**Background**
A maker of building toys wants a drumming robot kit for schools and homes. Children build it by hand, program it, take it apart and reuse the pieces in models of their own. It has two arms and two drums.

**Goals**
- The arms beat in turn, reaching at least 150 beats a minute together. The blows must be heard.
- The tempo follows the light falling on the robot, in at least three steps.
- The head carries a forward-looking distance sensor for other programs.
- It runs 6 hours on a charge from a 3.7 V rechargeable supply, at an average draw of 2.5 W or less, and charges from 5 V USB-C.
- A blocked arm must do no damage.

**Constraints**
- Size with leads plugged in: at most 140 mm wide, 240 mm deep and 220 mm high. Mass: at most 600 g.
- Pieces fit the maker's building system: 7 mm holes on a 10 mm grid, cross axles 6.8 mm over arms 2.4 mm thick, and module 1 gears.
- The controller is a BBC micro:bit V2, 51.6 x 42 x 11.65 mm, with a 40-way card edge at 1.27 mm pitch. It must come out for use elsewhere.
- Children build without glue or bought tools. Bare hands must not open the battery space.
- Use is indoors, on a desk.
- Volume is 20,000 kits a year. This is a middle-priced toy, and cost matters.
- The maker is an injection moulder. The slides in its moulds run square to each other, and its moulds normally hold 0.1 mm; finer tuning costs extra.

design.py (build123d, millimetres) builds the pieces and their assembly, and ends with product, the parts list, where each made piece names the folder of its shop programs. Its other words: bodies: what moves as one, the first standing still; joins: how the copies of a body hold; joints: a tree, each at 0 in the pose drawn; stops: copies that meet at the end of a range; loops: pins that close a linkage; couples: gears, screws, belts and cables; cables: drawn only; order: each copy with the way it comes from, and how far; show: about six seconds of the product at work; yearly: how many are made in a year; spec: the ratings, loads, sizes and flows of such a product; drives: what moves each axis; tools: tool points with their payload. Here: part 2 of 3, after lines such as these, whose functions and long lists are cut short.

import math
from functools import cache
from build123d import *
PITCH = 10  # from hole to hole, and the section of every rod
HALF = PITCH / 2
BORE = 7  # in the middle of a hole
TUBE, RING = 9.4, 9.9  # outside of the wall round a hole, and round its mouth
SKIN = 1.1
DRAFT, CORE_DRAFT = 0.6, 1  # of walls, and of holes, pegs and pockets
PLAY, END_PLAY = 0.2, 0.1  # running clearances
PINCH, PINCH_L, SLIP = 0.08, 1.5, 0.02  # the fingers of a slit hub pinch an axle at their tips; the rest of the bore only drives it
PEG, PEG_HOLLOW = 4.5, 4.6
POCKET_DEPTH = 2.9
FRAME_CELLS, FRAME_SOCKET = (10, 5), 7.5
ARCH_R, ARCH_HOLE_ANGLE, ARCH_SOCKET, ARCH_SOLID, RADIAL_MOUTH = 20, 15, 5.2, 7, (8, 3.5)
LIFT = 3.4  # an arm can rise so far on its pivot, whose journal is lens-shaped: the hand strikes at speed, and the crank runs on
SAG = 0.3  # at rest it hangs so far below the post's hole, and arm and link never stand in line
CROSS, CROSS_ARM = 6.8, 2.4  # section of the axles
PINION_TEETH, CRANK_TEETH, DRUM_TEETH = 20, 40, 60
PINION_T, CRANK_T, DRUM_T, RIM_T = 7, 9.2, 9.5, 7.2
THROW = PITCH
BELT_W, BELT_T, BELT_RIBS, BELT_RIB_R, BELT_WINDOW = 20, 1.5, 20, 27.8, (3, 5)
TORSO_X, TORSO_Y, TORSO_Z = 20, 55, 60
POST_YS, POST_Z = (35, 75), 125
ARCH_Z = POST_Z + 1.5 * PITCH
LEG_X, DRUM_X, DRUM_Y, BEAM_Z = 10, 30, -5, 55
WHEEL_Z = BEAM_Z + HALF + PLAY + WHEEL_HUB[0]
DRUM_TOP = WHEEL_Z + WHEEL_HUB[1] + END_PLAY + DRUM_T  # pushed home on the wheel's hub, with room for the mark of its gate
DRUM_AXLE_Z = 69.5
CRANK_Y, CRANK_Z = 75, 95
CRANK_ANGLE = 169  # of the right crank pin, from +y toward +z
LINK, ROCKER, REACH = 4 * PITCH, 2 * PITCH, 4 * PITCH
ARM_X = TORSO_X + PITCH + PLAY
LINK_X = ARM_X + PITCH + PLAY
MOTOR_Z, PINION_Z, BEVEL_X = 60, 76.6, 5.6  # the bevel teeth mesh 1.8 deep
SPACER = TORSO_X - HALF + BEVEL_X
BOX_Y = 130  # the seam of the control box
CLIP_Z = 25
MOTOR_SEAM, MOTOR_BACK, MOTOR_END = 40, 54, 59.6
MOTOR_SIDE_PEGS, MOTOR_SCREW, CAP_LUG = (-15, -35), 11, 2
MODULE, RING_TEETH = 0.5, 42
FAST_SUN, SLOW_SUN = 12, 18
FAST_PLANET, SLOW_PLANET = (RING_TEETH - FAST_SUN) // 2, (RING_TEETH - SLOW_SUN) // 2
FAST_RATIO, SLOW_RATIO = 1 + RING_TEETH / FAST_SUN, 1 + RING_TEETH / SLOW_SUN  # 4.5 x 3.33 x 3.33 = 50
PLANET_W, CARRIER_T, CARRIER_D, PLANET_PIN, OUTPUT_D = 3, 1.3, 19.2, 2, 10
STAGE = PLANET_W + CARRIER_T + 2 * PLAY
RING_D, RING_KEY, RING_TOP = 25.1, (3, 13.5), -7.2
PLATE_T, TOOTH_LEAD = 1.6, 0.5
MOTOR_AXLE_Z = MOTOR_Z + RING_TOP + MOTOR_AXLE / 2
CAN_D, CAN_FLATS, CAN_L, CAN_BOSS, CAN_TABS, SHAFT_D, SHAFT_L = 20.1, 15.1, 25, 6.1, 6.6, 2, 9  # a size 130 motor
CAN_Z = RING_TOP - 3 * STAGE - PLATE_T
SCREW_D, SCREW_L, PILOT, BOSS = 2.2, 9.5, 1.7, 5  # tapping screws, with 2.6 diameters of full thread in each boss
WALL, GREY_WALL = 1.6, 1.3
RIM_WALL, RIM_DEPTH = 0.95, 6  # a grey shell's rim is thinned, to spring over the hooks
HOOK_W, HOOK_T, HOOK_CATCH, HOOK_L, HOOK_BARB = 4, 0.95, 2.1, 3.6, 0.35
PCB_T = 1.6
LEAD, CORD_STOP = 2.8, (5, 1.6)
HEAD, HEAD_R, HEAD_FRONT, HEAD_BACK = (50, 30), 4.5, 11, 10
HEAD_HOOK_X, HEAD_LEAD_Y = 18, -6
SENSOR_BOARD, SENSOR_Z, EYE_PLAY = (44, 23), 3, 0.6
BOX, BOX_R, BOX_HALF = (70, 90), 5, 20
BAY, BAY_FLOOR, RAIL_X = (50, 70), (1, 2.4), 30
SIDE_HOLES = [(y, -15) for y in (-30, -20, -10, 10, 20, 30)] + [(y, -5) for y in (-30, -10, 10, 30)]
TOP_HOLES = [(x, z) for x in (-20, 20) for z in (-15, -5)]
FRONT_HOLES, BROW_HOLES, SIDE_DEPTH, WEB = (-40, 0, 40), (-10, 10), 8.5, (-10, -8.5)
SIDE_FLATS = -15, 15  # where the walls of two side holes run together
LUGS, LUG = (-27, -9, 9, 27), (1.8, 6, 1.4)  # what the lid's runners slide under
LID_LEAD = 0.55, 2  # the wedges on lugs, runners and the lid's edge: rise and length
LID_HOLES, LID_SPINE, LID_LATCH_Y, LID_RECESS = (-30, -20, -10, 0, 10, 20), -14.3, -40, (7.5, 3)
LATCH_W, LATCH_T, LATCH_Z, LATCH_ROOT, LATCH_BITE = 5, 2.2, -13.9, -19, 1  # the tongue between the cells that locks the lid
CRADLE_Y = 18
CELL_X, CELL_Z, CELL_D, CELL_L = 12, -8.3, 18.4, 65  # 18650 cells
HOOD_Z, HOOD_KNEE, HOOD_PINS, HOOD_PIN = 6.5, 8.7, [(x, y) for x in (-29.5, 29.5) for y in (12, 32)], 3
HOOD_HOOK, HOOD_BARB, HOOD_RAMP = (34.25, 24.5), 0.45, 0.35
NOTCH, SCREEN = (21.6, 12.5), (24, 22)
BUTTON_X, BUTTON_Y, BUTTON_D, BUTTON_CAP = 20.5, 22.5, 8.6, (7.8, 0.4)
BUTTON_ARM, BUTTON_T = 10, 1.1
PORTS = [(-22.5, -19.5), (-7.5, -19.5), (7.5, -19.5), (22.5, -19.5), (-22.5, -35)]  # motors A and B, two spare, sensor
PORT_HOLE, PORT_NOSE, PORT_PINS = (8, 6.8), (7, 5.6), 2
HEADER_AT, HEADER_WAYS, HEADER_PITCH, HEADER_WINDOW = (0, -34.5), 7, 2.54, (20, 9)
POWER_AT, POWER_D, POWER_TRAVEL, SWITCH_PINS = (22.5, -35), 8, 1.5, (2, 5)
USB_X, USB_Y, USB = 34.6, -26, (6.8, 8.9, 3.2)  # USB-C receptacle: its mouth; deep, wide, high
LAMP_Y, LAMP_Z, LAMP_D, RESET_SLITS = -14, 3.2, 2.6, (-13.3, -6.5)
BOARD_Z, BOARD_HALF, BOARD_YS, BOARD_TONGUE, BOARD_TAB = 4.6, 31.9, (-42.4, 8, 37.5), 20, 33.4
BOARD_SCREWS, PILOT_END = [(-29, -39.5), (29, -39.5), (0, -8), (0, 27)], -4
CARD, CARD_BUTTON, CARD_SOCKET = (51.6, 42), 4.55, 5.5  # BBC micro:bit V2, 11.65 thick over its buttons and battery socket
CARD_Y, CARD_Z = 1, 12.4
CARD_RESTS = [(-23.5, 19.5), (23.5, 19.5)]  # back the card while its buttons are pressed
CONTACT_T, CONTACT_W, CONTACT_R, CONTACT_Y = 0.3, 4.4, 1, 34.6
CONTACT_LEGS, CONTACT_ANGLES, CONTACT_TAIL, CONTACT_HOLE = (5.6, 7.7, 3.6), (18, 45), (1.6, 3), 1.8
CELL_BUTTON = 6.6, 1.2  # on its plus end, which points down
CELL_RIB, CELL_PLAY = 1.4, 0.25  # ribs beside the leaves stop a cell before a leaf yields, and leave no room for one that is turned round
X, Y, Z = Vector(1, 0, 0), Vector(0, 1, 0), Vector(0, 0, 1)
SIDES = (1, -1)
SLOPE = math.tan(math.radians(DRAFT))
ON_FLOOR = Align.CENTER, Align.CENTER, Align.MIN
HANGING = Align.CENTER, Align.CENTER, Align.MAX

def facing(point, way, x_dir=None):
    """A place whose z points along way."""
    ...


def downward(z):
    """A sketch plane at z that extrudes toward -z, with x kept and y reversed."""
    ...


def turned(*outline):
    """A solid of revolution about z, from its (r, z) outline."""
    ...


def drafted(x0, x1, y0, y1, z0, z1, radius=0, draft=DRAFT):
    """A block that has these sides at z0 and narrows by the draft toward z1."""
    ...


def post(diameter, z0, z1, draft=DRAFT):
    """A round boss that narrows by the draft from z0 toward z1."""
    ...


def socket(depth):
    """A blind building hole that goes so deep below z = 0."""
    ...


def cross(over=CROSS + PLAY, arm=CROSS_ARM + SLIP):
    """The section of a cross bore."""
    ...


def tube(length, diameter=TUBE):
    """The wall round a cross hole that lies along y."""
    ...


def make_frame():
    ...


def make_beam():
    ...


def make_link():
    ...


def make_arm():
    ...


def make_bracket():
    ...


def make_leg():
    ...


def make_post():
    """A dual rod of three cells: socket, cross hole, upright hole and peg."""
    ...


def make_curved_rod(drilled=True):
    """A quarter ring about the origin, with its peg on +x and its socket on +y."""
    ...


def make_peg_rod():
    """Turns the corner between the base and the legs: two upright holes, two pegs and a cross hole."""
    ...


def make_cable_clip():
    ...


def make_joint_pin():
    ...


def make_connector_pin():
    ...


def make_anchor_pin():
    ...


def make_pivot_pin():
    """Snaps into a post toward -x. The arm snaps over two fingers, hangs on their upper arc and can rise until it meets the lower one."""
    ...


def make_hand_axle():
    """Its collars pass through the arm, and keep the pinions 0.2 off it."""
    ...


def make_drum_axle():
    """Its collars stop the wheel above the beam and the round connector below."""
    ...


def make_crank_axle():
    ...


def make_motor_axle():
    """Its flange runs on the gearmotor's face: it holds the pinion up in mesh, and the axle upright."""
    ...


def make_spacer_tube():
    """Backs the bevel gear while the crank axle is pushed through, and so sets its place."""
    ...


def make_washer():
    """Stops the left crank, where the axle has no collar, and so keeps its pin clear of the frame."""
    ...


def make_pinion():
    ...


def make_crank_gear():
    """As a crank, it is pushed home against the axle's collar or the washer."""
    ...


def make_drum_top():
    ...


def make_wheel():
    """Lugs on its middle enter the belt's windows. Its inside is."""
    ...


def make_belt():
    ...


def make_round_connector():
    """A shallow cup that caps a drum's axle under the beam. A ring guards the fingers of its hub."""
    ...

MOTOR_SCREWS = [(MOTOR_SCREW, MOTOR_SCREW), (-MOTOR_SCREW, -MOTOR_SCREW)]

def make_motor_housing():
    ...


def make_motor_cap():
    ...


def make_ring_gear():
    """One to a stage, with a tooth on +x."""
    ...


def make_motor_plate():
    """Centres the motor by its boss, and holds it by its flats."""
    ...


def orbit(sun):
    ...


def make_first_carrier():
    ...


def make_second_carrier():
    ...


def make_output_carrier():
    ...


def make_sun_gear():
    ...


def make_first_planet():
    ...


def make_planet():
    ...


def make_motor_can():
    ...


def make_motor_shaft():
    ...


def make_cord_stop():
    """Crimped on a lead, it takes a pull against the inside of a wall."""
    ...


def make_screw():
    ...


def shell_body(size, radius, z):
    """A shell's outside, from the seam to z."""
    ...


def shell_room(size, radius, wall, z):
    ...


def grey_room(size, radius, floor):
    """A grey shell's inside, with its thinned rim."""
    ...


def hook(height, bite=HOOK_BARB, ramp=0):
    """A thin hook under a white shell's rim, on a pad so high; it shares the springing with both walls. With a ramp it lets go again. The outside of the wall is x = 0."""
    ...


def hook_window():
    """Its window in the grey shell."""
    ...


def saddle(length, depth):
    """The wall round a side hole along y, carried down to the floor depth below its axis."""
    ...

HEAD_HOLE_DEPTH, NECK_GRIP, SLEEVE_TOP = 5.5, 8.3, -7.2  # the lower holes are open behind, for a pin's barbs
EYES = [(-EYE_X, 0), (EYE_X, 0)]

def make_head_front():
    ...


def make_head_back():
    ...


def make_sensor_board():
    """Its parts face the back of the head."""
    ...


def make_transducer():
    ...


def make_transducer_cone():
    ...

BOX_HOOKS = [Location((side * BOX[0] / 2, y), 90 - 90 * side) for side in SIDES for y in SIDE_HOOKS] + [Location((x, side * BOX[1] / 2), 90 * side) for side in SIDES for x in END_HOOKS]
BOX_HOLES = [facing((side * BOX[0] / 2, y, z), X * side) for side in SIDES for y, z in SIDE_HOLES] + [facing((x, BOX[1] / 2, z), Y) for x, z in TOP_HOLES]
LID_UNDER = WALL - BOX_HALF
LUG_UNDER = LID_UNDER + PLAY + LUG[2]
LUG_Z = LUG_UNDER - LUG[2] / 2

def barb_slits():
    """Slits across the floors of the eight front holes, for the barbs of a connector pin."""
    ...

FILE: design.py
def side_core_outs():
    """The triangles between the two rows of side holes, and the small ones under the flats."""
    with BuildPart() as pockets:
        for side in SIDES:
            with BuildSketch(Plane((side * BOX[0] / 2, 0, -PITCH), x_dir=Y, z_dir=-X * side)):
                with Locations(*[Location((y, 0), turn) for y, z in SIDE_HOLES if z == -HALF for turn in (0, 180)]):
                    Polygon((1.7, 0), (3.9, -1.6), (3.9, 1.6), align=None)
            extrude(amount=SIDE_DEPTH - 1, taper=DRAFT)
            with BuildSketch(Plane((side * BOX[0] / 2, 0, SKIN - BOX_HALF + 0.2), x_dir=Y * -side, z_dir=-X * side)):
                with Locations(*[(y, 0) for y in SIDE_FLATS]):
                    Polygon((-1.5, 0), (1.5, 0), (0, 1.7), align=None)
            extrude(amount=POCKET_DEPTH, taper=DRAFT)
    return pockets.part


def lug_windows():
    """Through the bay's floor, up to the nose of each lug."""
    inner, outer = BAY[0] / 2 - LUG[0] - 1.4, BAY[0] / 2 + 0.3
    return [drafted(side * inner, side * outer, y - LUG[1] / 2 - 0.4, y + LUG[1] / 2 + 0.4, BAY_FLOOR[1], LUG_Z) for side in SIDES for y in LUGS]


def lug():
    """With a wedge toward the lid's way in."""
    (wide, long, high), (rise, run) = LUG, LID_LEAD
    half = [(-long / 2, high / 2 - rise), (run - long / 2, high / 2), (long / 2, high / 2)]
    with BuildPart() as wedge:
        with BuildSketch(Plane.YZ):
            Polygon(*[(y, -z) for y, z in half], *half[::-1], align=None)
        extrude(amount=(wide + 0.5) / 2, both=True)
    return wedge.part


def cell_stops():
    """Two ribs at each end of a cell's place. The plus button passes between the lower pair only."""
    ribs = []
    for way, face, gap in ((1, CELL_L / 2 + CELL_PLAY, CONTACT_W + 0.7), (-1, CELL_L / 2 + CELL_PLAY - CELL_BUTTON[1], CELL_BUTTON[0] + 0.8)):
        wall, knee = BAY[1] / 2 + 0.5, CELL_Z - 3
        with BuildPart() as rib:
            with BuildSketch(Plane.YZ):
                side = [(wall, BAY_FLOOR[0]), (face - (BAY_FLOOR[0] - CELL_Z) * SLOPE, BAY_FLOOR[0]), (face + (CELL_Z - knee) * SLOPE, knee), (face + 1.5, LATCH_Z), (wall, LATCH_Z)]
                Polygon(*[(way * y, z) for y, z in side[::way]], align=None)
            extrude(amount=CELL_RIB, both=True)
            add(drafted(-CELL_RIB / 2, CELL_RIB / 2, -BOX[1], BOX[1], BAY_FLOOR[0], LATCH_Z), mode=Mode.INTERSECT)
        ribs += [Pos(s * CELL_X + t * (gap + CELL_RIB) / 2, 0) * rib.part for s in SIDES for t in SIDES]
    return ribs


def latch_window():
    """Through the bay's floor, down to the underside of the latch's tongue."""
    return drafted(-LATCH_W / 2 - 1.2, LATCH_W / 2 + 1.2, LID_LATCH_Y - 2.1, LATCH_ROOT, BAY_FLOOR[1], LATCH_Z)


def latch():
    """The tongue, whose nose springs into the lid's cross hole. A pull on the lid draws it tight; an axle lifts it by 1.4."""
    side, tip, catch, low = LATCH_W / 2, LID_LATCH_Y - 1.1, LID_LATCH_Y + 1.1, LID_SPINE - LATCH_BITE
    with BuildPart() as tongue:
        with BuildSketch(Plane.YZ):
            Polygon((tip, LATCH_Z), (catch - 0.6, low), (catch - 0.02, low), (catch, LATCH_Z), align=None)
        extrude(amount=LATCH_W, both=True)
        add(drafted(-side, side, tip, LATCH_ROOT, LATCH_Z, low), mode=Mode.INTERSECT)
        add(drafted(-side, side, tip, LATCH_ROOT + 0.5, LATCH_Z, LATCH_Z + LATCH_T))
    return tongue.part


def make_battery_case():
    (side, end), (bay_x, bay_y), front = (v / 2 for v in BOX), (v / 2 for v in BAY), -BOX_HALF
    wall_x, wall_y, skin_x, skin_y, ring = bay_x + 1.4, bay_y + 1.4, side - 1.5, end - 1.5, RING / 2
    with BuildPart() as back_room:
        add(grey_room(BOX, BOX_R, WEB[1]))
        add(drafted(-wall_x - 0.1, wall_x + 0.1, -wall_y - 0.1, wall_y + 0.1, WEB[1], 0), mode=Mode.SUBTRACT)
        with Locations(*[Location((s * RAIL_X, y, z), 90) for s in SIDES for y, z in SIDE_HOLES if z == -HALF], *[(x, end - HALF, z) for x, z in TOP_HOLES if z == -HALF]):
            add(saddle(PITCH, HALF), mode=Mode.SUBTRACT)
    with BuildPart() as front_room:
        for s in SIDES:
            for t in SIDES:
                add(drafted(s * wall_x, s * skin_x, t * ring, t * (FRONT_HOLES[-1] - ring), front, front + 3.4))
            add(drafted(s * (BROW_HOLES[1] + ring), s * (RAIL_X - ring), wall_y, skin_y, front, front + 3.4))
        add(drafted(BROW_HOLES[0] + ring, BROW_HOLES[1] - ring, wall_y, skin_y, front, WEB[0]))
        with Locations(*[(s * RAIL_X, y, HALF + front) for s in SIDES for y in SIDE_FLATS]):
            Box(PITCH, PITCH, TUBE - PLAY, mode=Mode.SUBTRACT)
        with Locations(*[Location((s * RAIL_X, y, z), 90) for s in SIDES for y, z in SIDE_HOLES if z != -HALF], *[(x, end - HALF, z) for x, z in TOP_HOLES if z != -HALF]):
            add(tube(PITCH, TUBE - PLAY), mode=Mode.SUBTRACT)
    with BuildPart() as bay:
        add(drafted(-bay_x, bay_x, -bay_y, bay_y, front, BAY_FLOOR[0]))
        for y in (-CRADLE_Y, CRADLE_Y):
            add(drafted(-bay_x - 1, bay_x + 1, y - 0.7, y + 0.7, BAY_FLOOR[0], CELL_Z + 2), mode=Mode.SUBTRACT)
        with Locations(*[(s * CELL_X, 0, CELL_Z) for s in SIDES]):
            add(tube(CELL_L, CELL_D + 0.1))
        with Locations(*BOARD_SCREWS[2:]):
            add(post(BOSS, BAY_FLOOR[0], PILOT_END - 1.2), mode=Mode.SUBTRACT)
        add(drafted(-LATCH_W / 2 - 0.2, LATCH_W / 2 + 0.2, LATCH_ROOT - 0.6, LATCH_ROOT + 2, BAY_FLOOR[0], LATCH_Z), mode=Mode.SUBTRACT)  # the latch's pier
        add(drafted(-0.8, 0.8, -CRADLE_Y, CRADLE_Y, BAY_FLOOR[0], LATCH_Z), mode=Mode.SUBTRACT)  # braces it, and parts the cells
    with BuildPart() as case:
        add(shell_body(BOX, BOX_R, front))
        add(drafted(-wall_x, wall_x, -wall_y, wall_y, 0, BAY_FLOOR[1]))
        for room in (back_room, front_room, bay):
            add(room.part, mode=Mode.SUBTRACT)
        add(drafted(-bay_x, bay_x, -end - 1, 1 - bay_y, front, LATCH_Z), mode=Mode.SUBTRACT)  # the lid's way in
        add(drafted(-bay_x + 0.1, bay_x - 0.1, -end - 1, -wall_y, LATCH_Z, WEB[0]), mode=Mode.SUBTRACT)
        add(lug_windows(), mode=Mode.SUBTRACT)
        with Locations(*[(s * (bay_x + (0.5 - LUG[0]) / 2), y, LUG_Z) for s in SIDES for y in LUGS]):
            add(lug())
        add(cell_stops())
        add(drafted(-LATCH_W / 2, LATCH_W / 2, LID_LATCH_Y - 3.15, LID_LATCH_Y - 1.5, WEB[0], LATCH_Z))  # stops the axle that frees the latch
        add(latch_window(), mode=Mode.SUBTRACT)
        add(latch())
        with Locations(*CARD_RESTS):
            add(post(3.2, BAY_FLOOR[1], CARD_Z - PLAY))
        for k, at in enumerate(BOARD_SCREWS):
            with Locations(at):
                add(post(BOSS + 0.2, WEB[1] if k < 2 else BAY_FLOOR[1], BOARD_Z))
                add(post(PILOT + 0.1, BOARD_Z, PILOT_END), mode=Mode.SUBTRACT)
        with Locations(*BOX_HOLES):
            add(socket(SIDE_DEPTH), mode=Mode.SUBTRACT)
        with Locations(*[facing((s * RAIL_X, y, front), -Z) for s in SIDES for y in FRONT_HOLES], *[facing((x, FRONT_HOLES[-1], front), -Z) for x in BROW_HOLES]):
            add(socket(PITCH - 0.5), mode=Mode.SUBTRACT)
        add(barb_slits(), mode=Mode.SUBTRACT)
        add(side_core_outs(), mode=Mode.SUBTRACT)
        with Locations(*BOX_HOOKS):
            add(hook_window(), mode=Mode.SUBTRACT)
        slot = CONTACT_W / 2 + 0.3  # for the contacts
        add([drafted(s * CELL_X - slot, s * CELL_X + slot, t * (bay_y - 3.8), t * (bay_y - 0.2), BAY_FLOOR[1], BAY_FLOOR[0]) for s in SIDES for t in SIDES], mode=Mode.SUBTRACT)
        with Locations((side - RIM_WALL / 2 - 0.02, USB_Y, 0)):  # closes the charging port's notch
            Box(RIM_WALL - 0.04, USB[1], BOARD_Z - USB[2] - 0.2, align=ON_FLOOR)
    return case.part


def make_battery_lid():
    side, bottom, top, front = BAY[0] / 2 - PLAY, 0.3 - BOX[1] / 2, BAY[1] / 2 - PLAY, -BOX_HALF
    runner, lip = BAY[0] / 2 - LUG[0] - PLAY, LUG_UNDER + PLAY
    rib_end, rib_top, (rise, run) = BAY[1] / 2 - 5, CELL_Z - CELL_D / 2 - 0.3, LID_LEAD
    with BuildPart() as lid:
        add(drafted(-side, side, bottom, top, LID_UNDER, front))
        add(drafted(-side + 0.1, side - 0.1, bottom, bottom + 1.4, LID_UNDER, WEB[0] - PLAY))
        with BuildSketch(Plane.XY.offset(LID_UNDER)):
            with Locations((0, (LID_LATCH_Y + LID_HOLES[-1]) / 2)):
                SlotCenterToCenter(LID_HOLES[-1] - LID_LATCH_Y, TUBE - PLAY, rotation=90)
        extrude(amount=LID_SPINE - LID_UNDER, taper=CORE_DRAFT)
        with BuildSketch(Plane.XZ.offset(-bottom - 1)):  # runners
            Polygon((runner - 1.3, LID_UNDER), (runner, LID_UNDER), (runner, lip), (runner + 1.5, lip), (runner + 1.5, lip + 1.1), (runner - 1.25, lip + 1.1), align=None)
            mirror(about=Plane.YZ)
        extrude(amount=bottom - top + 3)
        add([drafted(s * CELL_X - 0.6, s * CELL_X + 0.6, -rib_end, rib_end, LID_UNDER, rib_top) for s in SIDES])  # keep the cells in their cradles
        for y, z, way, x0, x1 in ((top, LID_UNDER, 1, 0, side), (top - 2, lip, -1, runner, side), (rib_end, rib_top, 1, CELL_X - 1, CELL_X + 1)):  # lead-ins on edge, lips and ribs
            for s in SIDES:
                with BuildSketch(Plane.YZ.offset(s * x0)):
                    Polygon(*[(y - run, z), (y, z - way * rise), (y, z)][::way], align=None)
                extrude(amount=s * (x1 - x0), mode=Mode.SUBTRACT)
        with Locations(*[facing((0, y, front), -Z) for y in LID_HOLES]):
            add(socket(PEG + 0.2), mode=Mode.SUBTRACT)
        with Locations((0, LID_LATCH_Y)):  # an axle pushed in here frees the latch
            add(post(LID_RECESS[0], front, front + LID_RECESS[1], 3 * CORE_DRAFT), mode=Mode.SUBTRACT)
        extrude(Pos(0, LID_LATCH_Y, front) * cross(BORE, CROSS_ARM + PLAY), amount=LID_SPINE - front, mode=Mode.SUBTRACT)
        with BuildSketch(Plane.XY.offset(front)):  # grips
            with Locations(*[(x, y) for x in (-15, 15) for y in (-2.5, -6.5, -10.5)]):
                Polygon((0, -0.8), (7.3, 3), (7.3, 4.6), (0, 0.8), (-7.3, 4.6), (-7.3, 3), align=None)
        extrude(amount=0.4, mode=Mode.SUBTRACT)
    return lid.part


@cache
def white_shell():
    """Cover and hood as one skin."""
    with BuildPart() as shell:
        add(shell_body(BOX, BOX_R, BOX_HALF))
        fillet(shell.faces().sort_by(Axis.Z)[-1].edges(), 1.2)
        add(shell_room(BOX, BOX_R, WALL, BOX_HALF - WALL), mode=Mode.SUBTRACT)
    return shell.part


def hood_space(gap=0):
    """All that lies on the hood's side of its seam."""
    with BuildPart() as space:
        with BuildSketch(Plane.YZ):
            Polygon((BOX[1], HOOD_Z), (BOX[1], 2 * BOX_HALF), (gap, 2 * BOX_HALF), (gap, BOX_HALF), (HOOD_KNEE + gap, HOOD_Z), align=None)
        extrude(amount=BOX[0], both=True)
    return space.part


def hood_grooves():
    """Inside the cover's side walls, for the barbs of the hood's hooks."""
    (x, y), half = HOOD_HOOK, HOOK_W / 2 + 0.3
    return [drafted(side * (x - 2), side * (x - RIM_WALL + HOOD_BARB + PLAY), y - half, y + half, 0, HOOD_Z - HOOK_CATCH) for side in SIDES]


def make_cover():
    side, roof = BOX[0] / 2, BOX_HALF - WALL
    with BuildPart() as cover:
        add(white_shell())
        add(hood_space(), mode=Mode.SUBTRACT)
        for place in BOX_HOOKS:
            with Locations(place):
                add(hook(roof + 0.3 if place.position.Y < 0 else HOOD_Z))
        for x, y in HOOD_PINS:
            add(drafted(x - math.copysign(2.8, x), math.copysign(side - 0.6, x), y - 2.8, y + 2.8, HOOD_Z, HOOD_Z - 4, 1))
        with Locations(*[(*at, HOOD_Z) for at in HOOD_PINS]):
            Cylinder(HOOD_PIN / 2, 4, align=HANGING, mode=Mode.SUBTRACT)
        add(hood_grooves(), mode=Mode.SUBTRACT)
        with BuildSketch(Plane.XY.offset(roof)):
            with Locations(*PORTS):
                SlotOverall(*PORT_HOLE)
            with Locations(HEADER_AT):
                Rectangle(*HEADER_WINDOW)
            with Locations(POWER_AT):
                Circle(POWER_D / 2 + 0.35)
        extrude(amount=WALL, mode=Mode.SUBTRACT)
        add(drafted(side - 3, side + 1, USB_Y - USB[1] / 2 - PLAY, USB_Y + USB[1] / 2 + PLAY, 0, BOARD_Z + 0.1), mode=Mode.SUBTRACT)
        add(drafted(side - 3, BOARD_TAB + 0.3, USB_Y - 6.5, USB_Y + 5.8, 0, BOARD_Z + PCB_T + 0.3), mode=Mode.SUBTRACT)  # room for the board's tab
        with Locations(facing((side, LAMP_Y, LAMP_Z), X)):
            Cylinder(LAMP_D / 2, 2 * WALL + 0.6, mode=Mode.SUBTRACT)
        for x in RESET_SLITS:
            add(drafted(x - 0.55, x + 0.55, BOX[1] / 2 - 3, BOX[1] / 2 + 1, 0, 4.5), mode=Mode.SUBTRACT)
    return cover.part


def make_hood():
    """Snaps off for the card to be plugged in. Two tongues lie 0.35 over the card's buttons, and its lamps shine through the thin screen."""
    roof, top = BOX_HALF - WALL, BOX[1] / 2
    screen = -SCREEN[0] / 2, SCREEN[0] / 2, top - NOTCH[1] - SCREEN[1], top - NOTCH[1] + 1
    with BuildPart() as hood:
        add(white_shell())
        add(hood_space(gap=PLAY), mode=Mode.INTERSECT)
        add(drafted(screen[0] - 1.2, screen[1] + 1.2, screen[2] - 1.2, screen[3], roof, roof - 0.9))
        add(drafted(*screen, BOX_HALF, roof + 0.1), mode=Mode.SUBTRACT)
        add(drafted(-NOTCH[0] / 2, NOTCH[0] / 2, top - NOTCH[1], top + 1, BOX_HALF, HOOD_Z), mode=Mode.SUBTRACT)
        with BuildSketch(Plane.XY.offset(roof)):
            for side in SIDES:
                for grow, mode in ((2, Mode.ADD), (0, Mode.SUBTRACT)):
                    with Locations((side * (BUTTON_X + BUTTON_ARM / 2), BUTTON_Y)):
                        SlotCenterToCenter(BUTTON_ARM, BUTTON_D + grow, mode=mode)
                with Locations((side * (BUTTON_X + BUTTON_ARM + HALF), BUTTON_Y)):
                    Rectangle(PITCH, BUTTON_D + 3, mode=Mode.SUBTRACT)
        extrude(amount=WALL, mode=Mode.SUBTRACT)
        with BuildSketch(Plane.XY.offset(roof)):  # thins the tongues
            with Locations((BUTTON_X, BUTTON_Y)):
                Circle(BUTTON_D / 2 + 0.5)
                Rectangle(BUTTON_ARM, BUTTON_D + 1, align=(Align.MIN, Align.CENTER))
            mirror(about=Plane.YZ)
        extrude(amount=WALL - BUTTON_T, mode=Mode.SUBTRACT)
        with Locations((-BUTTON_X, BUTTON_Y), (BUTTON_X, BUTTON_Y)):
            add(post(BUTTON_CAP[0], BOX_HALF, BOX_HALF + BUTTON_CAP[1], draft=30))
        pin = (HOOD_PIN - PLAY) / 2
        with Locations(*HOOD_PINS):  # locate it
            add(turned((0, roof), (1.9, roof), (1.75, HOOD_Z), (pin, HOOD_Z), (pin, HOOD_Z - 2.6), (pin - 0.4, HOOD_Z - 3.2), (0, HOOD_Z - 3.2)))
        with Locations(*[Location((side * HOOD_HOOK[0], HOOD_HOOK[1], HOOD_Z), 90 - 90 * side) for side in SIDES]):
            add(hook(roof + 0.3 - HOOD_Z, HOOD_BARB, HOOD_RAMP))
    return hood.part


SWITCH_H, STEM, STEM_TOP = 7, (2, 3), 12.5  # above the board


def make_power_button():
    """Stands with its socket's floor at z = 0. Its flange keeps it under the cover."""
    top = BOX_HALF + 2 - BOARD_Z - PCB_T - STEM_TOP
    with BuildPart() as button:
        add(post(POWER_D, -2.5, top))
        fillet(button.faces().sort_by(Axis.Z)[-1].edges(), 1)
        add(post(POWER_D + 2, -2.5, -1.4))
        Box(STEM[0] - PINCH, STEM[1] - PINCH, 2.5, align=HANGING, mode=Mode.SUBTRACT)
    return button.part


def port_pins(at):
    return [(at[0] + x * PORT_PINS / 2, at[1] + y * PORT_PINS / 2) for y in SIDES for x in (-1, 1)]


HEADER_PINS = [(HEADER_AT[0] + (k - (HEADER_WAYS - 1) / 2) * HEADER_PITCH, HEADER_AT[1] + row * HEADER_PITCH / 2) for k in range(HEADER_WAYS) for row in SIDES]
POWER_PINS = [(POWER_AT[0] + k * SWITCH_PINS[0], POWER_AT[1] + row * SWITCH_PINS[1] / 2) for row in SIDES for k in (-1, 0, 1)]
CONTACTS = [(x, side * CONTACT_Y) for side in SIDES for x in (-CELL_X, CELL_X)]  # minus at the top
BOARD_OUTLINE = [(-BOARD_HALF, BOARD_YS[0]), (BOARD_HALF, BOARD_YS[0]), (BOARD_HALF, USB_Y - 7), (BOARD_TAB, USB_Y - 5.5), (BOARD_TAB, USB_Y + 5.5), (BOARD_HALF, USB_Y + 5.5),
                 (BOARD_HALF, BOARD_YS[1]), (BOARD_TONGUE + 2, BOARD_YS[1]), (BOARD_TONGUE, BOARD_YS[1] + 2), (BOARD_TONGUE, BOARD_YS[2]),
                 (-BOARD_TONGUE, BOARD_YS[2]), (-BOARD_TONGUE, BOARD_YS[1] + 2), (-BOARD_TONGUE - 2, BOARD_YS[1]), (-BOARD_HALF, BOARD_YS[1])]


def make_carrier_board():
    with BuildPart() as board:
        with BuildSketch() as outline:
            Polygon(*BOARD_OUTLINE, align=None)
            fillet(outline.vertices(), 0.6)
            for places, hole in ((BOARD_SCREWS, SCREW_D + 0.2), (CONTACTS, CONTACT_HOLE), (HEADER_PINS, 1), (POWER_PINS + [pin for at in PORTS for pin in port_pins(at)], 0.8)):
                with Locations(*places):
                    Circle(hole / 2, mode=Mode.SUBTRACT)
        extrude(amount=PCB_T)
    return board.part


def make_cell_contact():
    """A leaf that runs along +x from its shoulder at x = 0 and bows up to the cell; its tail is soldered in the board."""
    points = [Vector(-CONTACT_TAIL[1], CONTACT_T / 2), Vector(CONTACT_LEGS[0], CONTACT_T / 2)]
    for length, angle in zip(CONTACT_LEGS[1:], (CONTACT_ANGLES[0], CONTACT_ANGLES[0] - CONTACT_ANGLES[1])):
        points.append(points[-1] + Vector(*polar(length, angle)))
    with BuildPart() as contact:
        with BuildSketch(Plane.XZ):
            with BuildLine():
                FilletPolyline(*points, radius=CONTACT_R + CONTACT_T / 2)
            trace(line_width=CONTACT_T)
        extrude(amount=CONTACT_W / 2, both=True)
        with Locations(*[(-CONTACT_TAIL[1], side * (CONTACT_TAIL[0] + CONTACT_W) / 2) for side in SIDES]):
            Box(2 * CONTACT_TAIL[1], CONTACT_W, 1, mode=Mode.SUBTRACT)
    return contact.part


# Bought parts of the control box: those on the board stand on z = 0


def make_cell():
    r, button, shoulder = CELL_D / 2, CELL_BUTTON[0] / 2, CELL_L - CELL_BUTTON[1]
    return turned((0, 0), (r - 0.4, 0), (r, 0.5), (r, shoulder - 0.5), (r - 0.4, shoulder), (button, shoulder), (button, CELL_L), (0, CELL_L))


def make_card():
    """Its edge contacts lie along y = 0, its lamps face +z."""
    wide, high = CARD
    with BuildPart() as card:
        with BuildSketch():
            RectangleRounded(wide, high, 3, align=(Align.CENTER, Align.MIN))
            with Locations(*[(x, 6.5) for x in (-21.6, -11.4, 0, 11.4, 21.6)]):
                Circle(2, mode=Mode.SUBTRACT)
        extrude(amount=PCB_T)
        with Locations((0, BUTTON_Y - CARD_Y, PCB_T)):
            with GridLocations(4, 4, 5, 5):
                Box(0.8, 1.6, 0.6, align=ON_FLOOR)
            with GridLocations(2 * BUTTON_X, 0, 2, 1):
                Box(6, 6, 2.5, align=ON_FLOOR)
                Cylinder(1.7, CARD_BUTTON, align=ON_FLOOR)
        for at, size in (((0, high - 2), (7.6, 5.6, 2.6)), ((-9, high - 4), (4, 4, 2.5)), ((-19, high - 4), (7.8, 7, CARD_SOCKET)), ((0, 20), (11, 11, 3)), ((14, 27), (7, 7, 1))):
            with Locations(at):  # USB socket, reset button, battery socket, speaker, processor
                Box(*size, align=HANGING)
    return card.part


EDGE_SOCKET = 57, 11, 10.3
EDGE_SOCKET_Y = CARD_Y + 1.5


def make_edge_socket():
    with BuildPart() as body:
        Box(*EDGE_SOCKET, align=ON_FLOOR)
        with Locations((0, CARD_Y - EDGE_SOCKET_Y + HALF, CARD_Z - BOARD_Z - PCB_T + 0.02)):
            Box(CARD[0] + 0.3, PITCH, PCB_T - 0.04, align=ON_FLOOR, mode=Mode.SUBTRACT)
    return body.part


def plug_nose(grow):
    """The keyed section that plug and socket share."""
    with BuildSketch() as section:
        SlotOverall(PORT_NOSE[0] + grow, PORT_NOSE[1] + grow)
        with Locations((0, PORT_NOSE[1] / 2)):
            Rectangle(1.6 - grow, 1.6 - grow, mode=Mode.SUBTRACT)
    return section.sketch


PORT_H, PORT_DEPTH = BOX_HALF - WALL - BOARD_Z - PCB_T - 0.1, 8


def make_port_socket():
    with BuildPart() as body:
        with BuildSketch():
            SlotOverall(PORT_NOSE[0] + 2, PORT_NOSE[1] + 2)
        extrude(amount=PORT_H)
        extrude(Pos(0, 0, PORT_H) * plug_nose(0), amount=-PORT_DEPTH, mode=Mode.SUBTRACT)
        with Locations(*[(*pin, -3) for pin in port_pins((0, 0))]):
            Cylinder(0.3, PORT_H + 1, align=ON_FLOOR)
    return body.part


PLUG_END = 15  # above the socket's mouth


def make_plug():
    with BuildPart() as plug:
        extrude(Pos(0, 0, -PORT_DEPTH) * plug_nose(0.04), amount=PORT_DEPTH + 2)
        add(turned((0, 2), (4.2, 2), (4.2, PLUG_END - 5), (2.6, PLUG_END - 3.5), (2, PLUG_END), (0, PLUG_END)))
        with Locations(*[(*pin, -PORT_DEPTH) for pin in port_pins((0, 0))]):
            Cylinder(0.3, PORT_DEPTH - 1, align=ON_FLOOR, mode=Mode.SUBTRACT)
    return plug.part


def make_pin_header():
    with BuildPart() as header:
        Box(HEADER_WAYS * HEADER_PITCH, 2 * HEADER_PITCH, 2 * HEADER_PITCH, align=ON_FLOOR)
        with Locations((0, 0, -3)):
            with GridLocations(HEADER_PITCH, HEADER_PITCH, HEADER_WAYS, 2):
                Box(0.64, 0.64, 14.5, align=ON_FLOOR)
    return header.part


def make_power_switch():
    with BuildPart() as switch:
        Box(SWITCH_H, SWITCH_H, SWITCH_H, align=ON_FLOOR)
        with Locations((0, 0, 1)):
            Box(4.1, 4.1, SWITCH_H, align=ON_FLOOR, mode=Mode.SUBTRACT)
        with GridLocations(*SWITCH_PINS, 3, 2):
            Cylinder(0.3, 3, align=HANGING)
    return switch.part


def make_switch_plunger():
    with BuildPart() as plunger:
        with Locations((0, 0, 1 + POWER_TRAVEL)):
            Box(4, 4, STEM_TOP - 3.5 - POWER_TRAVEL, align=ON_FLOOR)
            Box(*STEM, STEM_TOP - 1 - POWER_TRAVEL, align=ON_FLOOR)
    return plunger.part


def make_charging_socket():
    """Hangs under z = 0, with its mouth at x = 0 facing +x."""
    deep, wide, high = USB
    with BuildPart() as shell:
        with BuildSketch(Plane.YZ):
            with Locations((0, -high / 2)):
                RectangleRounded(wide, high, 1.3)
        extrude(amount=-deep)
        with BuildSketch(Plane.YZ):
            with Locations((0, -high / 2)):
                RectangleRounded(wide - 0.6, high - 0.6, 1)
                Rectangle(6.7, 0.7, mode=Mode.SUBTRACT)
        extrude(amount=1.1 - deep, mode=Mode.SUBTRACT)
    return shell.part




def spoke(degrees):
    """A direction in the side view, from +y toward +z."""
    return Vector(0, *polar(1, degrees))


def along(point, x_dir, z_dir):
    return Plane(point, x_dir=x_dir, z_dir=z_dir).location


def crank_way(side):
    return spoke(CRANK_ANGLE) * side


def crank_pin(side):
    return Vector(side * (ARM_X + LINK_X) / 2, CRANK_Y, CRANK_Z) + crank_way(side) * THROW


def pivot(side):
    return Vector(side * ARM_X, POST_YS[0], POST_Z - SAG)


def arm_way(side):
    """From the pivot toward the link, where the four-bar closes."""
    _, dy, dz = crank_pin(side) - pivot(side)
    span = math.hypot(dy, dz)
    return spoke(math.degrees(math.atan2(dz, dy) + math.acos((span**2 + ROCKER**2 - LINK**2) / (2 * span * ROCKER))))


def link_pin(side):
    return pivot(side) + arm_way(side) * ROCKER + X * side * (LINK_X - ARM_X) / 2


def hand(side):
    return pivot(side) - arm_way(side) * REACH


NECK_Y, NECK_Z = TORSO_Y + polar(ARCH_R, ARCH_HOLE_ANGLE)[1], ARCH_Z + polar(ARCH_R, ARCH_HOLE_ANGLE)[0]
CROWN_Z = ARCH_Z + ARCH_R + HALF
HEAD_AT = along((0, NECK_Y - HALF, CROWN_Z + HEAD[1] / 2), X, -Y)
BOX_AT = along((0, BOX_Y, BOX[1] / 2), -X, Y)
BOARD_TOP = BOX_AT * Pos(0, 0, BOARD_Z + PCB_T)
MOTOR_AT = Pos(0, CRANK_Y, MOTOR_Z)
LEAD_Z, MOTOR_STOP_Y = MOTOR_Z - MOTOR_SEAM - LEAD / 2, 11.5
DRUM_TURN = 90 / DRUM_TEETH  # a quarter tooth, so that the two tops mesh
BEVEL_RATIO = CRANK_TEETH / PINION_TEETH
OUTPUT_ANGLE = BEVEL_RATIO * (CRANK_ANGLE - 270) + 180 / PINION_TEETH
CARRIER_ANGLES = [OUTPUT_ANGLE * SLOW_RATIO**k for k in range(3)]  # from the output back
SUN_ANGLE = CARRIER_ANGLES[2] * FAST_RATIO + 180 / FAST_SUN
STAGES = [(SLOW_SUN, SLOW_PLANET), (SLOW_SUN, SLOW_PLANET), (FAST_SUN, FAST_PLANET)]


def carrier_at(stage):
    return MOTOR_AT * Location((0, 0, RING_TOP - stage * STAGE), CARRIER_ANGLES[stage])

def planets_at(stage):
    sun, planet = STAGES[stage]
    turn = 180 / planet - CARRIER_ANGLES[stage] * RING_TEETH / planet
    return [carrier_at(stage) * Rot(0, 0, 120 * k) * Location((orbit(sun), 0, -CARRIER_T - PLAY - PLANET_W), turn) for k in range(3)]


def drum_at(side, z, turn=0):
    return Location((side * DRUM_X, DRUM_Y, z), DRUM_TURN + turn)


if __name__ == "__main__":
    frame, leg, dual_rod, curved_rod, arm, link, bracket = make_frame(), make_leg(), make_post(), make_curved_rod(), make_arm(), make_link(), make_bracket()
    joint_pin, connector_pin, anchor_pin, pivot_pin = make_joint_pin(), make_connector_pin(), make_anchor_pin(), make_pivot_pin()
    pinion, crank_gear, drum_top, hand_axle, drum_axle = make_pinion(), make_crank_gear(), make_drum_top(), make_hand_axle(), make_drum_axle()
    wheel, belt, round_connector = make_wheel(), make_belt(), make_round_connector()
    ring_gear, planet, first_planet, screw, cord_stop = make_ring_gear(), make_planet(), make_first_planet(), make_screw(), make_cord_stop()
    transducer, cone, contact, cell, port_socket, plug = make_transducer(), make_transducer_cone(), make_cell_contact(), make_cell(), make_port_socket(), make_plug()
    assembly = Compound(children=[
        along((0, FRAME_CELLS[0] * HALF, HALF), Y, Z) * frame,  # Frame-1
        *[along((s * TORSO_X, TORSO_Y, TORSO_Z), -Z, X) * frame for s in SIDES],  # Frame
        Pos(0, HALF, PITCH + HALF) * make_peg_rod(),  # Peg rod-1
        *[along((s * LEG_X, DRUM_Y, 5 * HALF), Z, X) * leg for s in SIDES],  # Leg
        Pos(0, DRUM_Y, BEAM_Z) * make_beam(),  # Beam-1
        *[along((s * TORSO_X, y, POST_Z), -Z, Y * s if y == POST_YS[0] else -Y) * dual_rod for y in POST_YS for s in SIDES],  # Post
        along((0, NECK_Y, NECK_Z), -X, Z) * dual_rod,  # Post-5
        *[along((s * TORSO_X, TORSO_Y, ARCH_Z), way, -X) * curved_rod for way in (-Y, Z) for s in SIDES],  # Curved rod
        *[along((s * TORSO_X, BOX_Y - BOX_HALF - HALF, HALF), X, Y) * bracket for s in SIDES],  # Bracket
        along((TORSO_X + PITCH, CRANK_Y, CLIP_Z), Y, X) * make_cable_clip(),  # Cable clip-1
        *[along((s * LEG_X, HALF, PITCH), Z, X) * connector_pin for s in SIDES],  # Connector pin
        *[along((s * RAIL_X, BOX_Y - BOX_HALF, HALF), Y, Z) * connector_pin for s in SIDES],  # Connector pin
        along((TORSO_X - HALF, NECK_Y, NECK_Z), X, Z) * connector_pin,  # Connector pin-5
        along((-PITCH, NECK_Y, NECK_Z + HALF), Z, Y) * connector_pin,  # Connector pin-6
        *[along((s * TORSO_X, POST_YS[1], ARCH_Z), Z, X) * anchor_pin for s in SIDES],  # Anchor pin
        *[along((s * (TORSO_X + HALF), POST_YS[0], POST_Z), X * s, Z) * pivot_pin for s in SIDES],  # Pivot pin
        along((0, CRANK_Y, CRANK_Z), X, spoke(CRANK_ANGLE + 45)) * make_crank_axle(),  # Crank axle-1
        *[along((s * (ARM_X + HALF), CRANK_Y, CRANK_Z), crank_way(s), X * s) * crank_gear for s in SIDES],  # Crank gear
        along((BEVEL_X, CRANK_Y, CRANK_Z), crank_way(1), -X) * crank_gear,  # Crank gear-3
        facing((BEVEL_X + END_PLAY - SPACER / 2, CRANK_Y, CRANK_Z), X) * make_spacer_tube(),  # Spacer tube-1
        facing((-TORSO_X - HALF, CRANK_Y, CRANK_Z), -X) * make_washer(),  # Washer-1
        *[along((crank_pin(s) + link_pin(s)) / 2 + X * s * (LINK_X - ARM_X) / 2, link_pin(s) - crank_pin(s), X) * link for s in SIDES],  # Link
        *[along(at(s), X, link_pin(s) - crank_pin(s)) * joint_pin for at in (crank_pin, link_pin) for s in SIDES],  # Joint pin
        *[along(pivot(s) - arm_way(s) * PITCH, arm_way(s), X) * arm for s in SIDES],  # Arm
        *[along(hand(s), X, Z) * hand_axle for s in SIDES],  # Hand axle
        *[along(hand(s) + X * way * (HALF + PLAY + PINION_T), Z, X * way) * pinion for s in SIDES for way in SIDES],  # Pinion
        Location((0, CRANK_Y, PINION_Z), OUTPUT_ANGLE) * pinion,  # Pinion-5
        *[drum_at(s, DRUM_AXLE_Z) * along((0, 0, 0), Z, X) * drum_axle for s in SIDES],  # Drum axle
        *[drum_at(s, WHEEL_Z) * wheel for s in SIDES],  # Wheel
        *[drum_at(s, WHEEL_Z, 180 / BELT_RIBS) * belt for s in SIDES],  # Belt
        *[drum_at(s, DRUM_TOP) * drum_top for s in SIDES],  # Drum top
        *[drum_at(s, BEAM_Z - HALF - PLAY) * round_connector for s in SIDES],  # Round connector
        Location((0, CRANK_Y, MOTOR_AXLE_Z), OUTPUT_ANGLE) * along((0, 0, 0), Z, X) * make_motor_axle(),  # Motor axle-1
        MOTOR_AT * make_motor_housing(),  # Motor housing-1
        MOTOR_AT * make_motor_cap(),  # Motor cap-1
        *[MOTOR_AT * Pos(0, 0, RING_TOP - k * STAGE) * ring_gear for k in range(3)],  # Ring gear
        carrier_at(0) * make_output_carrier(),  # Output carrier-1
        carrier_at(1) * make_second_carrier(),  # Second carrier-1
        carrier_at(2) * make_first_carrier(),  # First carrier-1
        *[place * planet for place in planets_at(0) + planets_at(1)],  # Planet
        *[place * first_planet for place in planets_at(2)],  # First planet
        MOTOR_AT * Location((0, 0, CAN_Z + PLATE_T + PLAY), SUN_ANGLE) * make_sun_gear(),  # Sun gear-1
        MOTOR_AT * Pos(0, 0, CAN_Z) * make_motor_plate(),  # Motor plate-1
        MOTOR_AT * Pos(0, 0, CAN_Z) * make_motor_can(),  # Motor can-1
        MOTOR_AT * Pos(0, 0, CAN_Z) * make_motor_shaft(),  # Motor shaft-1
        *[MOTOR_AT * facing((*at, -MOTOR_SEAM - CAP_LUG), -Z) * screw for at in MOTOR_SCREWS],  # Screw
        MOTOR_AT * facing((0, -MOTOR_STOP_Y, LEAD_Z - MOTOR_Z), Y) * cord_stop,  # Cord stop-1
        HEAD_AT * Pos(0, HEAD_LEAD_Y, SLEEVE_TOP) * cord_stop,  # Cord stop-2
        HEAD_AT * make_head_front(),  # Head front-1
        HEAD_AT * make_head_back(),  # Head back-1
        HEAD_AT * downward(SENSOR_Z).location * make_sensor_board(),  # Sensor board-1
        *[HEAD_AT * Pos(*at, SENSOR_Z) * transducer for at in EYES],  # Transducer
        *[HEAD_AT * Pos(*at, SENSOR_Z) * cone for at in EYES],  # Transducer cone
        BOX_AT * make_battery_case(),  # Battery case-1
        BOX_AT * make_battery_lid(),  # Battery lid-1
        BOX_AT * make_cover(),  # Cover-1
        BOX_AT * make_hood(),  # Hood-1
        BOX_AT * Pos(0, 0, BOARD_Z) * make_carrier_board(),  # Carrier board-1
        *[BOARD_TOP * Pos(*at) * screw for at in BOARD_SCREWS],  # Screw
        *[BOX_AT * along((x, math.copysign(CONTACT_Y + CONTACT_T / 2, y), BOARD_Z), -Z, Y * -y) * contact for x, y in CONTACTS],  # Cell contact
        *[BOX_AT * facing((s * CELL_X, CELL_L / 2, CELL_Z), -Y) * cell for s in SIDES],  # Cell
        BOARD_TOP * Pos(0, EDGE_SOCKET_Y) * make_edge_socket(),  # Edge socket-1
        BOX_AT * Pos(0, CARD_Y, CARD_Z) * make_card(),  # Card-1
        *[BOARD_TOP * Pos(*at) * port_socket for at in PORTS],  # Port socket
        *[BOARD_TOP * Pos(*at, PORT_H) * plug for at in (PORTS[0], PORTS[-1])],  # Plug
        BOARD_TOP * Pos(*HEADER_AT) * make_pin_header(),  # Pin header-1
        BOARD_TOP * Pos(*POWER_AT) * make_power_switch(),  # Power switch-1
        BOARD_TOP * Pos(*POWER_AT) * make_switch_plunger(),  # Switch plunger-1
        BOARD_TOP * Pos(*POWER_AT, STEM_TOP) * make_power_button(),  # Power button-1
        BOX_AT * Pos(USB_X, USB_Y, BOARD_Z) * make_charging_socket(),  # Charging socket-1
    ])


# The product

GREY, PALE, WHITE, BLACK = "#8a8d91 plastic", "#c4c5c6 plastic", "#efefed plastic", "#161616 plastic"
BLUE, MAGENTA, YELLOW, NATURAL = "#12a9e0 plastic", "#e5197f plastic", "#f5cf14 plastic", "#e9e2cd plastic"
ACETAL = "acetal (POM)"
MADE = {
    ("ABS", GREY): ["Frame", "Beam", "Leg", "Link", "Peg rod", "Battery case", "Battery lid"],
    ("ABS", BLACK): ["Post", "Spacer tube"],
    ("ABS", MAGENTA): ["Curved rod"],
    ("ABS", BLUE): ["Arm", "Bracket"],
    ("ABS", YELLOW): ["Wheel", "Round connector"],
    ("ABS", WHITE): ["Head front", "Cover", "Hood", "Power button"],
    ("ABS", "#b4b7bb plastic"): ["Head back"],
    ("ABS", PALE): ["Motor housing", "Motor cap", "Motor plate"],
    (ACETAL, BLACK): ["Hand axle", "Drum axle", "Crank axle", "Anchor pin", "Washer"],
    (ACETAL, GREY): ["Motor axle", "Cable clip"],
    (ACETAL, MAGENTA): ["Pinion", "Connector pin"],
    (ACETAL, BLUE): ["Crank gear", "Pivot pin"],
    (ACETAL, YELLOW): ["Drum top", "Joint pin"],
    (ACETAL, WHITE): ["Planet", "First planet"],
    ("PA6", NATURAL): ["Ring gear", "Sun gear", "First carrier", "Second carrier", "Output carrier"],
    ("TPE", "black rubber"): ["Belt"],
    ("phosphor bronze", "nickel"): ["Cell contact"],
    ("FR4", "green"): ["Carrier board", "Sensor board"],
}
MOTOR, ECHO, SWITCH = "small brushed DC motor 130, 3.7 V, 13000 rpm, with suppressor, PTC thermal protector and knurled shaft", "ultrasonic transducer 16 x 12, 40 kHz", "latching push switch 7 x 7, two poles, 30 V 2 A"
BOUGHT = {
    "Motor can": {"bought": MOTOR, "material": "steel", "finish": "zinc steel", "grams": 16.6},
    "Motor shaft": {"bought": MOTOR, "material": "steel", "finish": "steel", "grams": 0.27},
    "Screw": {"bought": "TAPPING 2.2x9.5"},
    "Cord stop": {"bought": "crimp-on cord stop 5 x 1.6, for a 2.8 lead", "material": "PA6", "finish": BLACK, "grams": 0.03},
    "Transducer": {"bought": ECHO, "material": "ABS", "finish": "#242424 plastic", "grams": 1.8},
    "Transducer cone": {"bought": ECHO, "material": "aluminium", "finish": "aluminium", "grams": 0.4},
    "Cell": {"bought": "CELL 18650", "finish": "#d8506a plastic", "grams": 46},
    "Card": {"bought": "BBC micro:bit V2 microcontroller card, 3.3 V 0.1 W, with LED matrix as light sensor", "material": "FR4", "finish": BLACK, "grams": 9},
    "Edge socket": {"bought": "right-angle card edge socket, 40 ways at 1.27", "material": "PBT-GF30", "finish": BLACK, "grams": 7},
    "Port socket": {"bought": "keyed board socket, 4 poles at 2, 2 A", "material": "PBT-GF30", "finish": PALE, "inside": "#4a4a46 plastic", "grams": 0.7},
    "Plug": {"bought": "keyed plug, 4 poles, 2 A, moulded on its lead", "material": "PVC", "finish": GREY, "grams": 1.5},
    "Pin header": {"bought": "pin header 2x7, 2.54 mm pitch, raised", "material": "brass", "finish": "gold", "grams": 1.3},
    "Power switch": {"bought": SWITCH, "material": "PA6", "finish": BLACK, "grams": 0.5},
    "Switch plunger": {"bought": SWITCH, "material": ACETAL, "finish": BLUE, "grams": 0.2},
    "Charging socket": {"bought": "USB-C receptacle, 6 pins, 5 V 3 A", "material": "stainless steel", "finish": "nickel", "grams": 0.5},
}
pieces = {name: {"folder": name.lower().replace(" ", "_"), "material": material, "finish": finish} for (material, finish), names in MADE.items() for name in names} | BOUGHT
pieces["Cell contact"]["flexible"] = True


def copies(name, *numbers):
    return [f"{name}-{n}" for n in numbers]


def hinge(name, on, at, axis):
    return {"name": name, "type": "hinge", "on": on, "moves": name, "at": at, "axis": axis}


def put(names, way, travel):
    return {"put": [names] if isinstance(names, str) else names, "from": way, "travel": travel}


def in_box(x, y, z):
    return (BOX_AT * Pos(x, y, z)).position


def in_head(x, y, z):
    return (HEAD_AT * Pos(x, y, z)).position


def lead(diameter, finish, *points):
    return {"d": diameter, "finish": finish, "through": [["frame", at, Vector(way).normalized()] for at, way in points]}


HANDS = [(1, 1, "right"), (2, -1, "left")]  # copy number, side, name
CARRIERS = [("output", "Output carrier-1"), ("second carrier", "Second carrier-1"), ("first carrier", "First carrier-1")]
PLANETS = [copies("Planet", 1, 2, 3), copies("Planet", 4, 5, 6), copies("First planet", 1, 2, 3)]
SUNS = [*CARRIERS[1:], ("rotor", "Sun gear-1")]

bodies = {"frame": ["Frame-1"], "crank": ["Crank axle-1", "Spacer tube-1", "Washer-1", *copies("Crank gear", 1, 2, 3)]}
joints = [hinge("crank", "frame", (0, CRANK_Y, CRANK_Z), X) | {"after": {f"{name} arm.slide": 0 for _, _, name in HANDS}}]
loops, stops = [], []
couples = [{"follows": "output", "drive": "crank", "ratio": BEVEL_RATIO, "between": ["Pinion-5", "Crank gear-3"]}]
joins = [["Motor axle-1", "Output carrier-1", "press"], ["Pinion-5", "Motor axle-1", "press"], ["Sun gear-1", "Motor shaft-1", "press"]]
joins += [[gear, "Crank axle-1", "press"] for gear in copies("Crank gear", 1, 2, 3)]

for (n, side, name), (_, _, other) in zip(HANDS, HANDS[::-1]):
    bodies[f"{name} link"] = [f"Link-{n}", *copies("Joint pin", n, n + 2)]  # the pins turn freely in the link too
    bodies[f"{name} arm"] = [f"Arm-{n}"]
    bodies[f"{name} hand"] = [f"Hand axle-{n}", *copies("Pinion", 2 * n - 1, 2 * n)]
    bodies[f"{name} drum"] = [f"{piece}-{n}" for piece in ("Drum axle", "Wheel", "Belt", "Drum top", "Round connector")]
    joints += [hinge(f"{name} link", "crank", crank_pin(side), X),
               {"name": f"{name} arm", "type": "turn-slide", "on": "frame", "moves": f"{name} arm", "at": pivot(side), "axis": Z, "about": X,
                "range": {"slide": [0, LIFT]}, "after": {"crank": 60, f"{other} arm.slide": 0}, "holds_by": "load"},  # the hand, landed on its drum, lifts the shoulder
               hinge(f"{name} hand", f"{name} arm", hand(side), X), hinge(f"{name} drum", "frame", (side * DRUM_X, DRUM_Y, BEAM_Z), Z)]
    loops += [{"between": [f"{name} link", f"{name} arm"], "at": link_pin(side), "axis": X}]
    stops += [{"joint": f"{name} arm.slide", "at": end, "between": [f"Arm-{n}", f"Pivot pin-{n}"]} for end in (0, LIFT)]
    joins += [[f"Joint pin-{k}", f"{piece}-{n}", "snap"] for k, piece in ((n, "Link"), (n, "Crank gear"), (n + 2, "Link"), (n + 2, "Arm"))]
    joins += [[gear, f"Hand axle-{n}", "press"] for gear in copies("Pinion", 2 * n - 1, 2 * n)]
    joins += [[f"{piece}-{n}", f"Drum axle-{n}", "press"] for piece in ("Wheel", "Drum top", "Round connector")]
    joins += [[f"{a}-{i}", f"{b}-{j}", "press"] for a, i, b, j in (  # the kit's friction pegs, pushed in and pulled out by hand
        ("Frame", n + 1, "Frame", 1), ("Motor housing", 1, "Frame", n + 1), ("Post", n, "Frame", n + 1), ("Post", n + 2, "Frame", n + 1),
        ("Curved rod", n, "Post", n), ("Curved rod", n + 2, "Curved rod", n), ("Anchor pin", n, "Post", n + 2), ("Anchor pin", n, "Curved rod", n + 2),
        ("Leg", n, "Peg rod", 1), ("Leg", n, "Beam", 1), ("Bracket", n, "Frame", 1))]
    joins += [[f"Connector pin-{k}", other, "snap"] for k, other in ((n, "Frame-1"), (n, "Peg rod-1"), (n + 2, f"Bracket-{n}"), (n + 2, "Battery case-1"))]
    joins += [[f"Pivot pin-{n}", f"Post-{n}", "snap"], [f"Pivot pin-{n}", f"Arm-{n}", "snap"], [f"Transducer-{n}", "Sensor board-1", "solder"]]
couples += [{"follows": "left drum", "drive": "right drum", "ratio": -1, "between": ["Drum top-2", "Drum top-1"]}]

for stage, ((carrier, carrier_copy), (sun, sun_copy), (sun_teeth, planet_teeth)) in enumerate(zip(CARRIERS, SUNS, STAGES)):
    bodies[carrier] = [carrier_copy]
    joints += [hinge(carrier, "frame", carrier_at(stage).position, Z)]
    couples += [{"follows": sun, "drive": carrier, "ratio": 1 + RING_TEETH / sun_teeth, "between": [sun_copy, PLANETS[stage][0]], "planet": True}]
    for planet_copy, place in zip(PLANETS[stage], planets_at(stage)):
        name = planet_copy.lower().replace("-", " ")
        bodies[name] = [planet_copy]
        joints += [hinge(name, carrier, place.position, Z)]
        couples += [{"follows": name, "drive": carrier, "ratio": -RING_TEETH / planet_teeth, "between": [planet_copy, f"Ring gear-{stage + 1}"], "planet": True}]
bodies["output"] += ["Motor axle-1", "Pinion-5"]
bodies["rotor"] = ["Motor shaft-1", "Sun gear-1"]
bodies["power button"] = ["Switch plunger-1", "Power button-1"]
joints += [hinge("rotor", "frame", (0, CRANK_Y, MOTOR_Z + CAN_Z), Z),
           {"name": "power button", "type": "slide", "on": "frame", "moves": "power button", "at": in_box(*POWER_AT, BOX_HALF), "axis": -Y,
            "range": [0, POWER_TRAVEL], "holds_by": ["Switch plunger-1", "Power switch-1"]}]

ON_BOARD = ["Edge socket-1", "Pin header-1", *copies("Port socket", 1, 2, 3, 4, 5)]
UNDER_BOARD = ["Charging socket-1", *copies("Cell contact", 1, 2, 3, 4)]
joins += [[part, "Carrier board-1", "solder"] for part in ON_BOARD + UNDER_BOARD + ["Power switch-1"]]
joins += [["Post-5", "Curved rod-4", "press"], ["Connector pin-5", "Post-5", "snap"], ["Connector pin-5", "Curved rod-3", "snap"],
          ["Connector pin-6", "Post-5", "snap"], ["Connector pin-6", "Head back-1", "snap"], ["Head front-1", "Head back-1", "snap"], ["Cable clip-1", "Frame-2", "press"],
          ["Cover-1", "Battery case-1", "snap"], ["Battery lid-1", "Battery case-1", "snap"], ["Hood-1", "Cover-1", "snap"], ["Power button-1", "Switch plunger-1", "press"]]
joins += [["Card-1", "Edge socket-1", "press"], ["Plug-1", "Port socket-1", "press"], ["Plug-2", "Port socket-5", "press"]]  # held by the sockets' spring contacts

gearmotor = [{"put": ["Motor housing-1"]}]
for stage, (_, carrier_copy) in enumerate(CARRIERS):
    gearmotor += [put(carrier_copy, -Z, 45), put(f"Ring gear-{stage + 1}", -Z, 40), put(PLANETS[stage], -Z, 40)]
gearmotor += [{"group": "motor", "steps": [{"put": ["Motor can-1", "Motor shaft-1"]}, put("Motor plate-1", Z, 20), put("Sun gear-1", Z, 12)]},
              put("@motor", -Z, 35), put("Cord stop-1", -Z, 10), put("Motor cap-1", -Z, 20), put(copies("Screw", 1, 2), -Z, 25)]

control_box = [
    {"put": ["Battery case-1"]},
    {"group": "carrier", "steps": [{"put": ["Carrier board-1"]}, put(UNDER_BOARD, -Y, 8), put(ON_BOARD, Y, 8), put(["Power switch-1", "Switch plunger-1"], Y, 8), put("Power button-1", Y, 8)]},
    put("@carrier", Y, 25), put(copies("Screw", 3, 4, 5, 6), Y, 25), put("Cover-1", Y, 30),
    put(copies("Cell", 1, 2), -Y, 25), put("Battery lid-1", -Z, 85), put("Card-1", Z, 50), put("Hood-1", Y, 20),
]

order = [
    {"put": ["Frame-1"]},
    {"group": "gearmotor", "steps": gearmotor},
    {"group": "torso", "steps": [{"put": ["@gearmotor"]}, put("Motor axle-1", Z, 15), put("Pinion-5", Z, 15), put("Frame-3", -X, 10), put("Frame-2", X, 10)]},
    put("@torso", Z, 15),
    {"group": "bevel gear", "steps": [{"put": ["Crank gear-3"]}, put("Spacer tube-1", -X, 10)]}, put("@bevel gear", Z, 45),
    put("Crank axle-1", X, 70), put("Crank gear-1", X, 15), put("Washer-1", -X, 15), put("Crank gear-2", -X, 15),
    put(copies("Connector pin", 1, 2), Z, 15), put("Peg rod-1", Z, 15), put(copies("Leg", 1, 2), -Y, 10), put("Beam-1", Z, 10),
    *[step for n, _, name in HANDS for step in (
        {"group": f"{name} drum", "steps": [{"put": [f"Wheel-{n}"]}, put(f"Belt-{n}", Z, 25), put(f"Drum axle-{n}", -Z, 45), put(f"Drum top-{n}", Z, 20)]},
        put(f"@{name} drum", Z, 40), put(f"Round connector-{n}", -Z, 12))],
    put(copies("Post", 1, 2, 3, 4), Z, 10), put(copies("Anchor pin", 1, 2), Z, 10),
    {"group": "shoulders", "steps": [{"put": ["Post-5"]}, put("Connector pin-5", X, 15), put("Curved rod-3", X, 15), put("Curved rod-4", -X, 10), put(copies("Curved rod", 1, 2), -Y, 10)]},
    put("@shoulders", Z, 10), put("Connector pin-6", Z, 15),
    {"group": "head", "steps": [
        {"put": ["Head back-1"]}, put("Cord stop-2", -Y, 10),
        {"group": "sensor", "steps": [{"put": ["Sensor board-1"]}, *[put([f"Transducer-{n}", f"Transducer cone-{n}"], -Y, 8) for n in (1, 2)]]},
        put("@sensor", -Y, 10), put("Head front-1", -Y, 25)]},
    put("@head", Z, 15),
    *[step for n, side, name in HANDS for step in (
        put(f"Pivot pin-{n}", X * side, 15),
        put(f"Arm-{n}", X * side, 15), put(f"Hand axle-{n}", X * side, 25),
        *[{"put": [f"Pinion-{k}"], "path": [X * way * 11, Z * 25]} for k, way in zip((2 * n - 1, 2 * n), SIDES)],
        {"group": f"{name} link", "steps": [{"put": [f"Link-{n}"]}, put(copies("Joint pin", n, n + 2), -X * side, 15)]},
        put(f"@{name} link", X * side, 15))],
    {"group": "control box", "steps": [*control_box, put(copies("Connector pin", 3, 4), -Y, 15), put(copies("Bracket", 1, 2), -Y, 15)]},
    put("@control box", Y, 15), put("Cable clip-1", X, 10), put(copies("Plug", 1, 2), Y, 20),
]

TAB_Z = MOTOR_Z + CAN_Z - CAN_L - 2
PLUG_Z = BOARD_Z + PCB_T + PORT_H + PLUG_END
LEAD_GREY = "#909397 rubber"
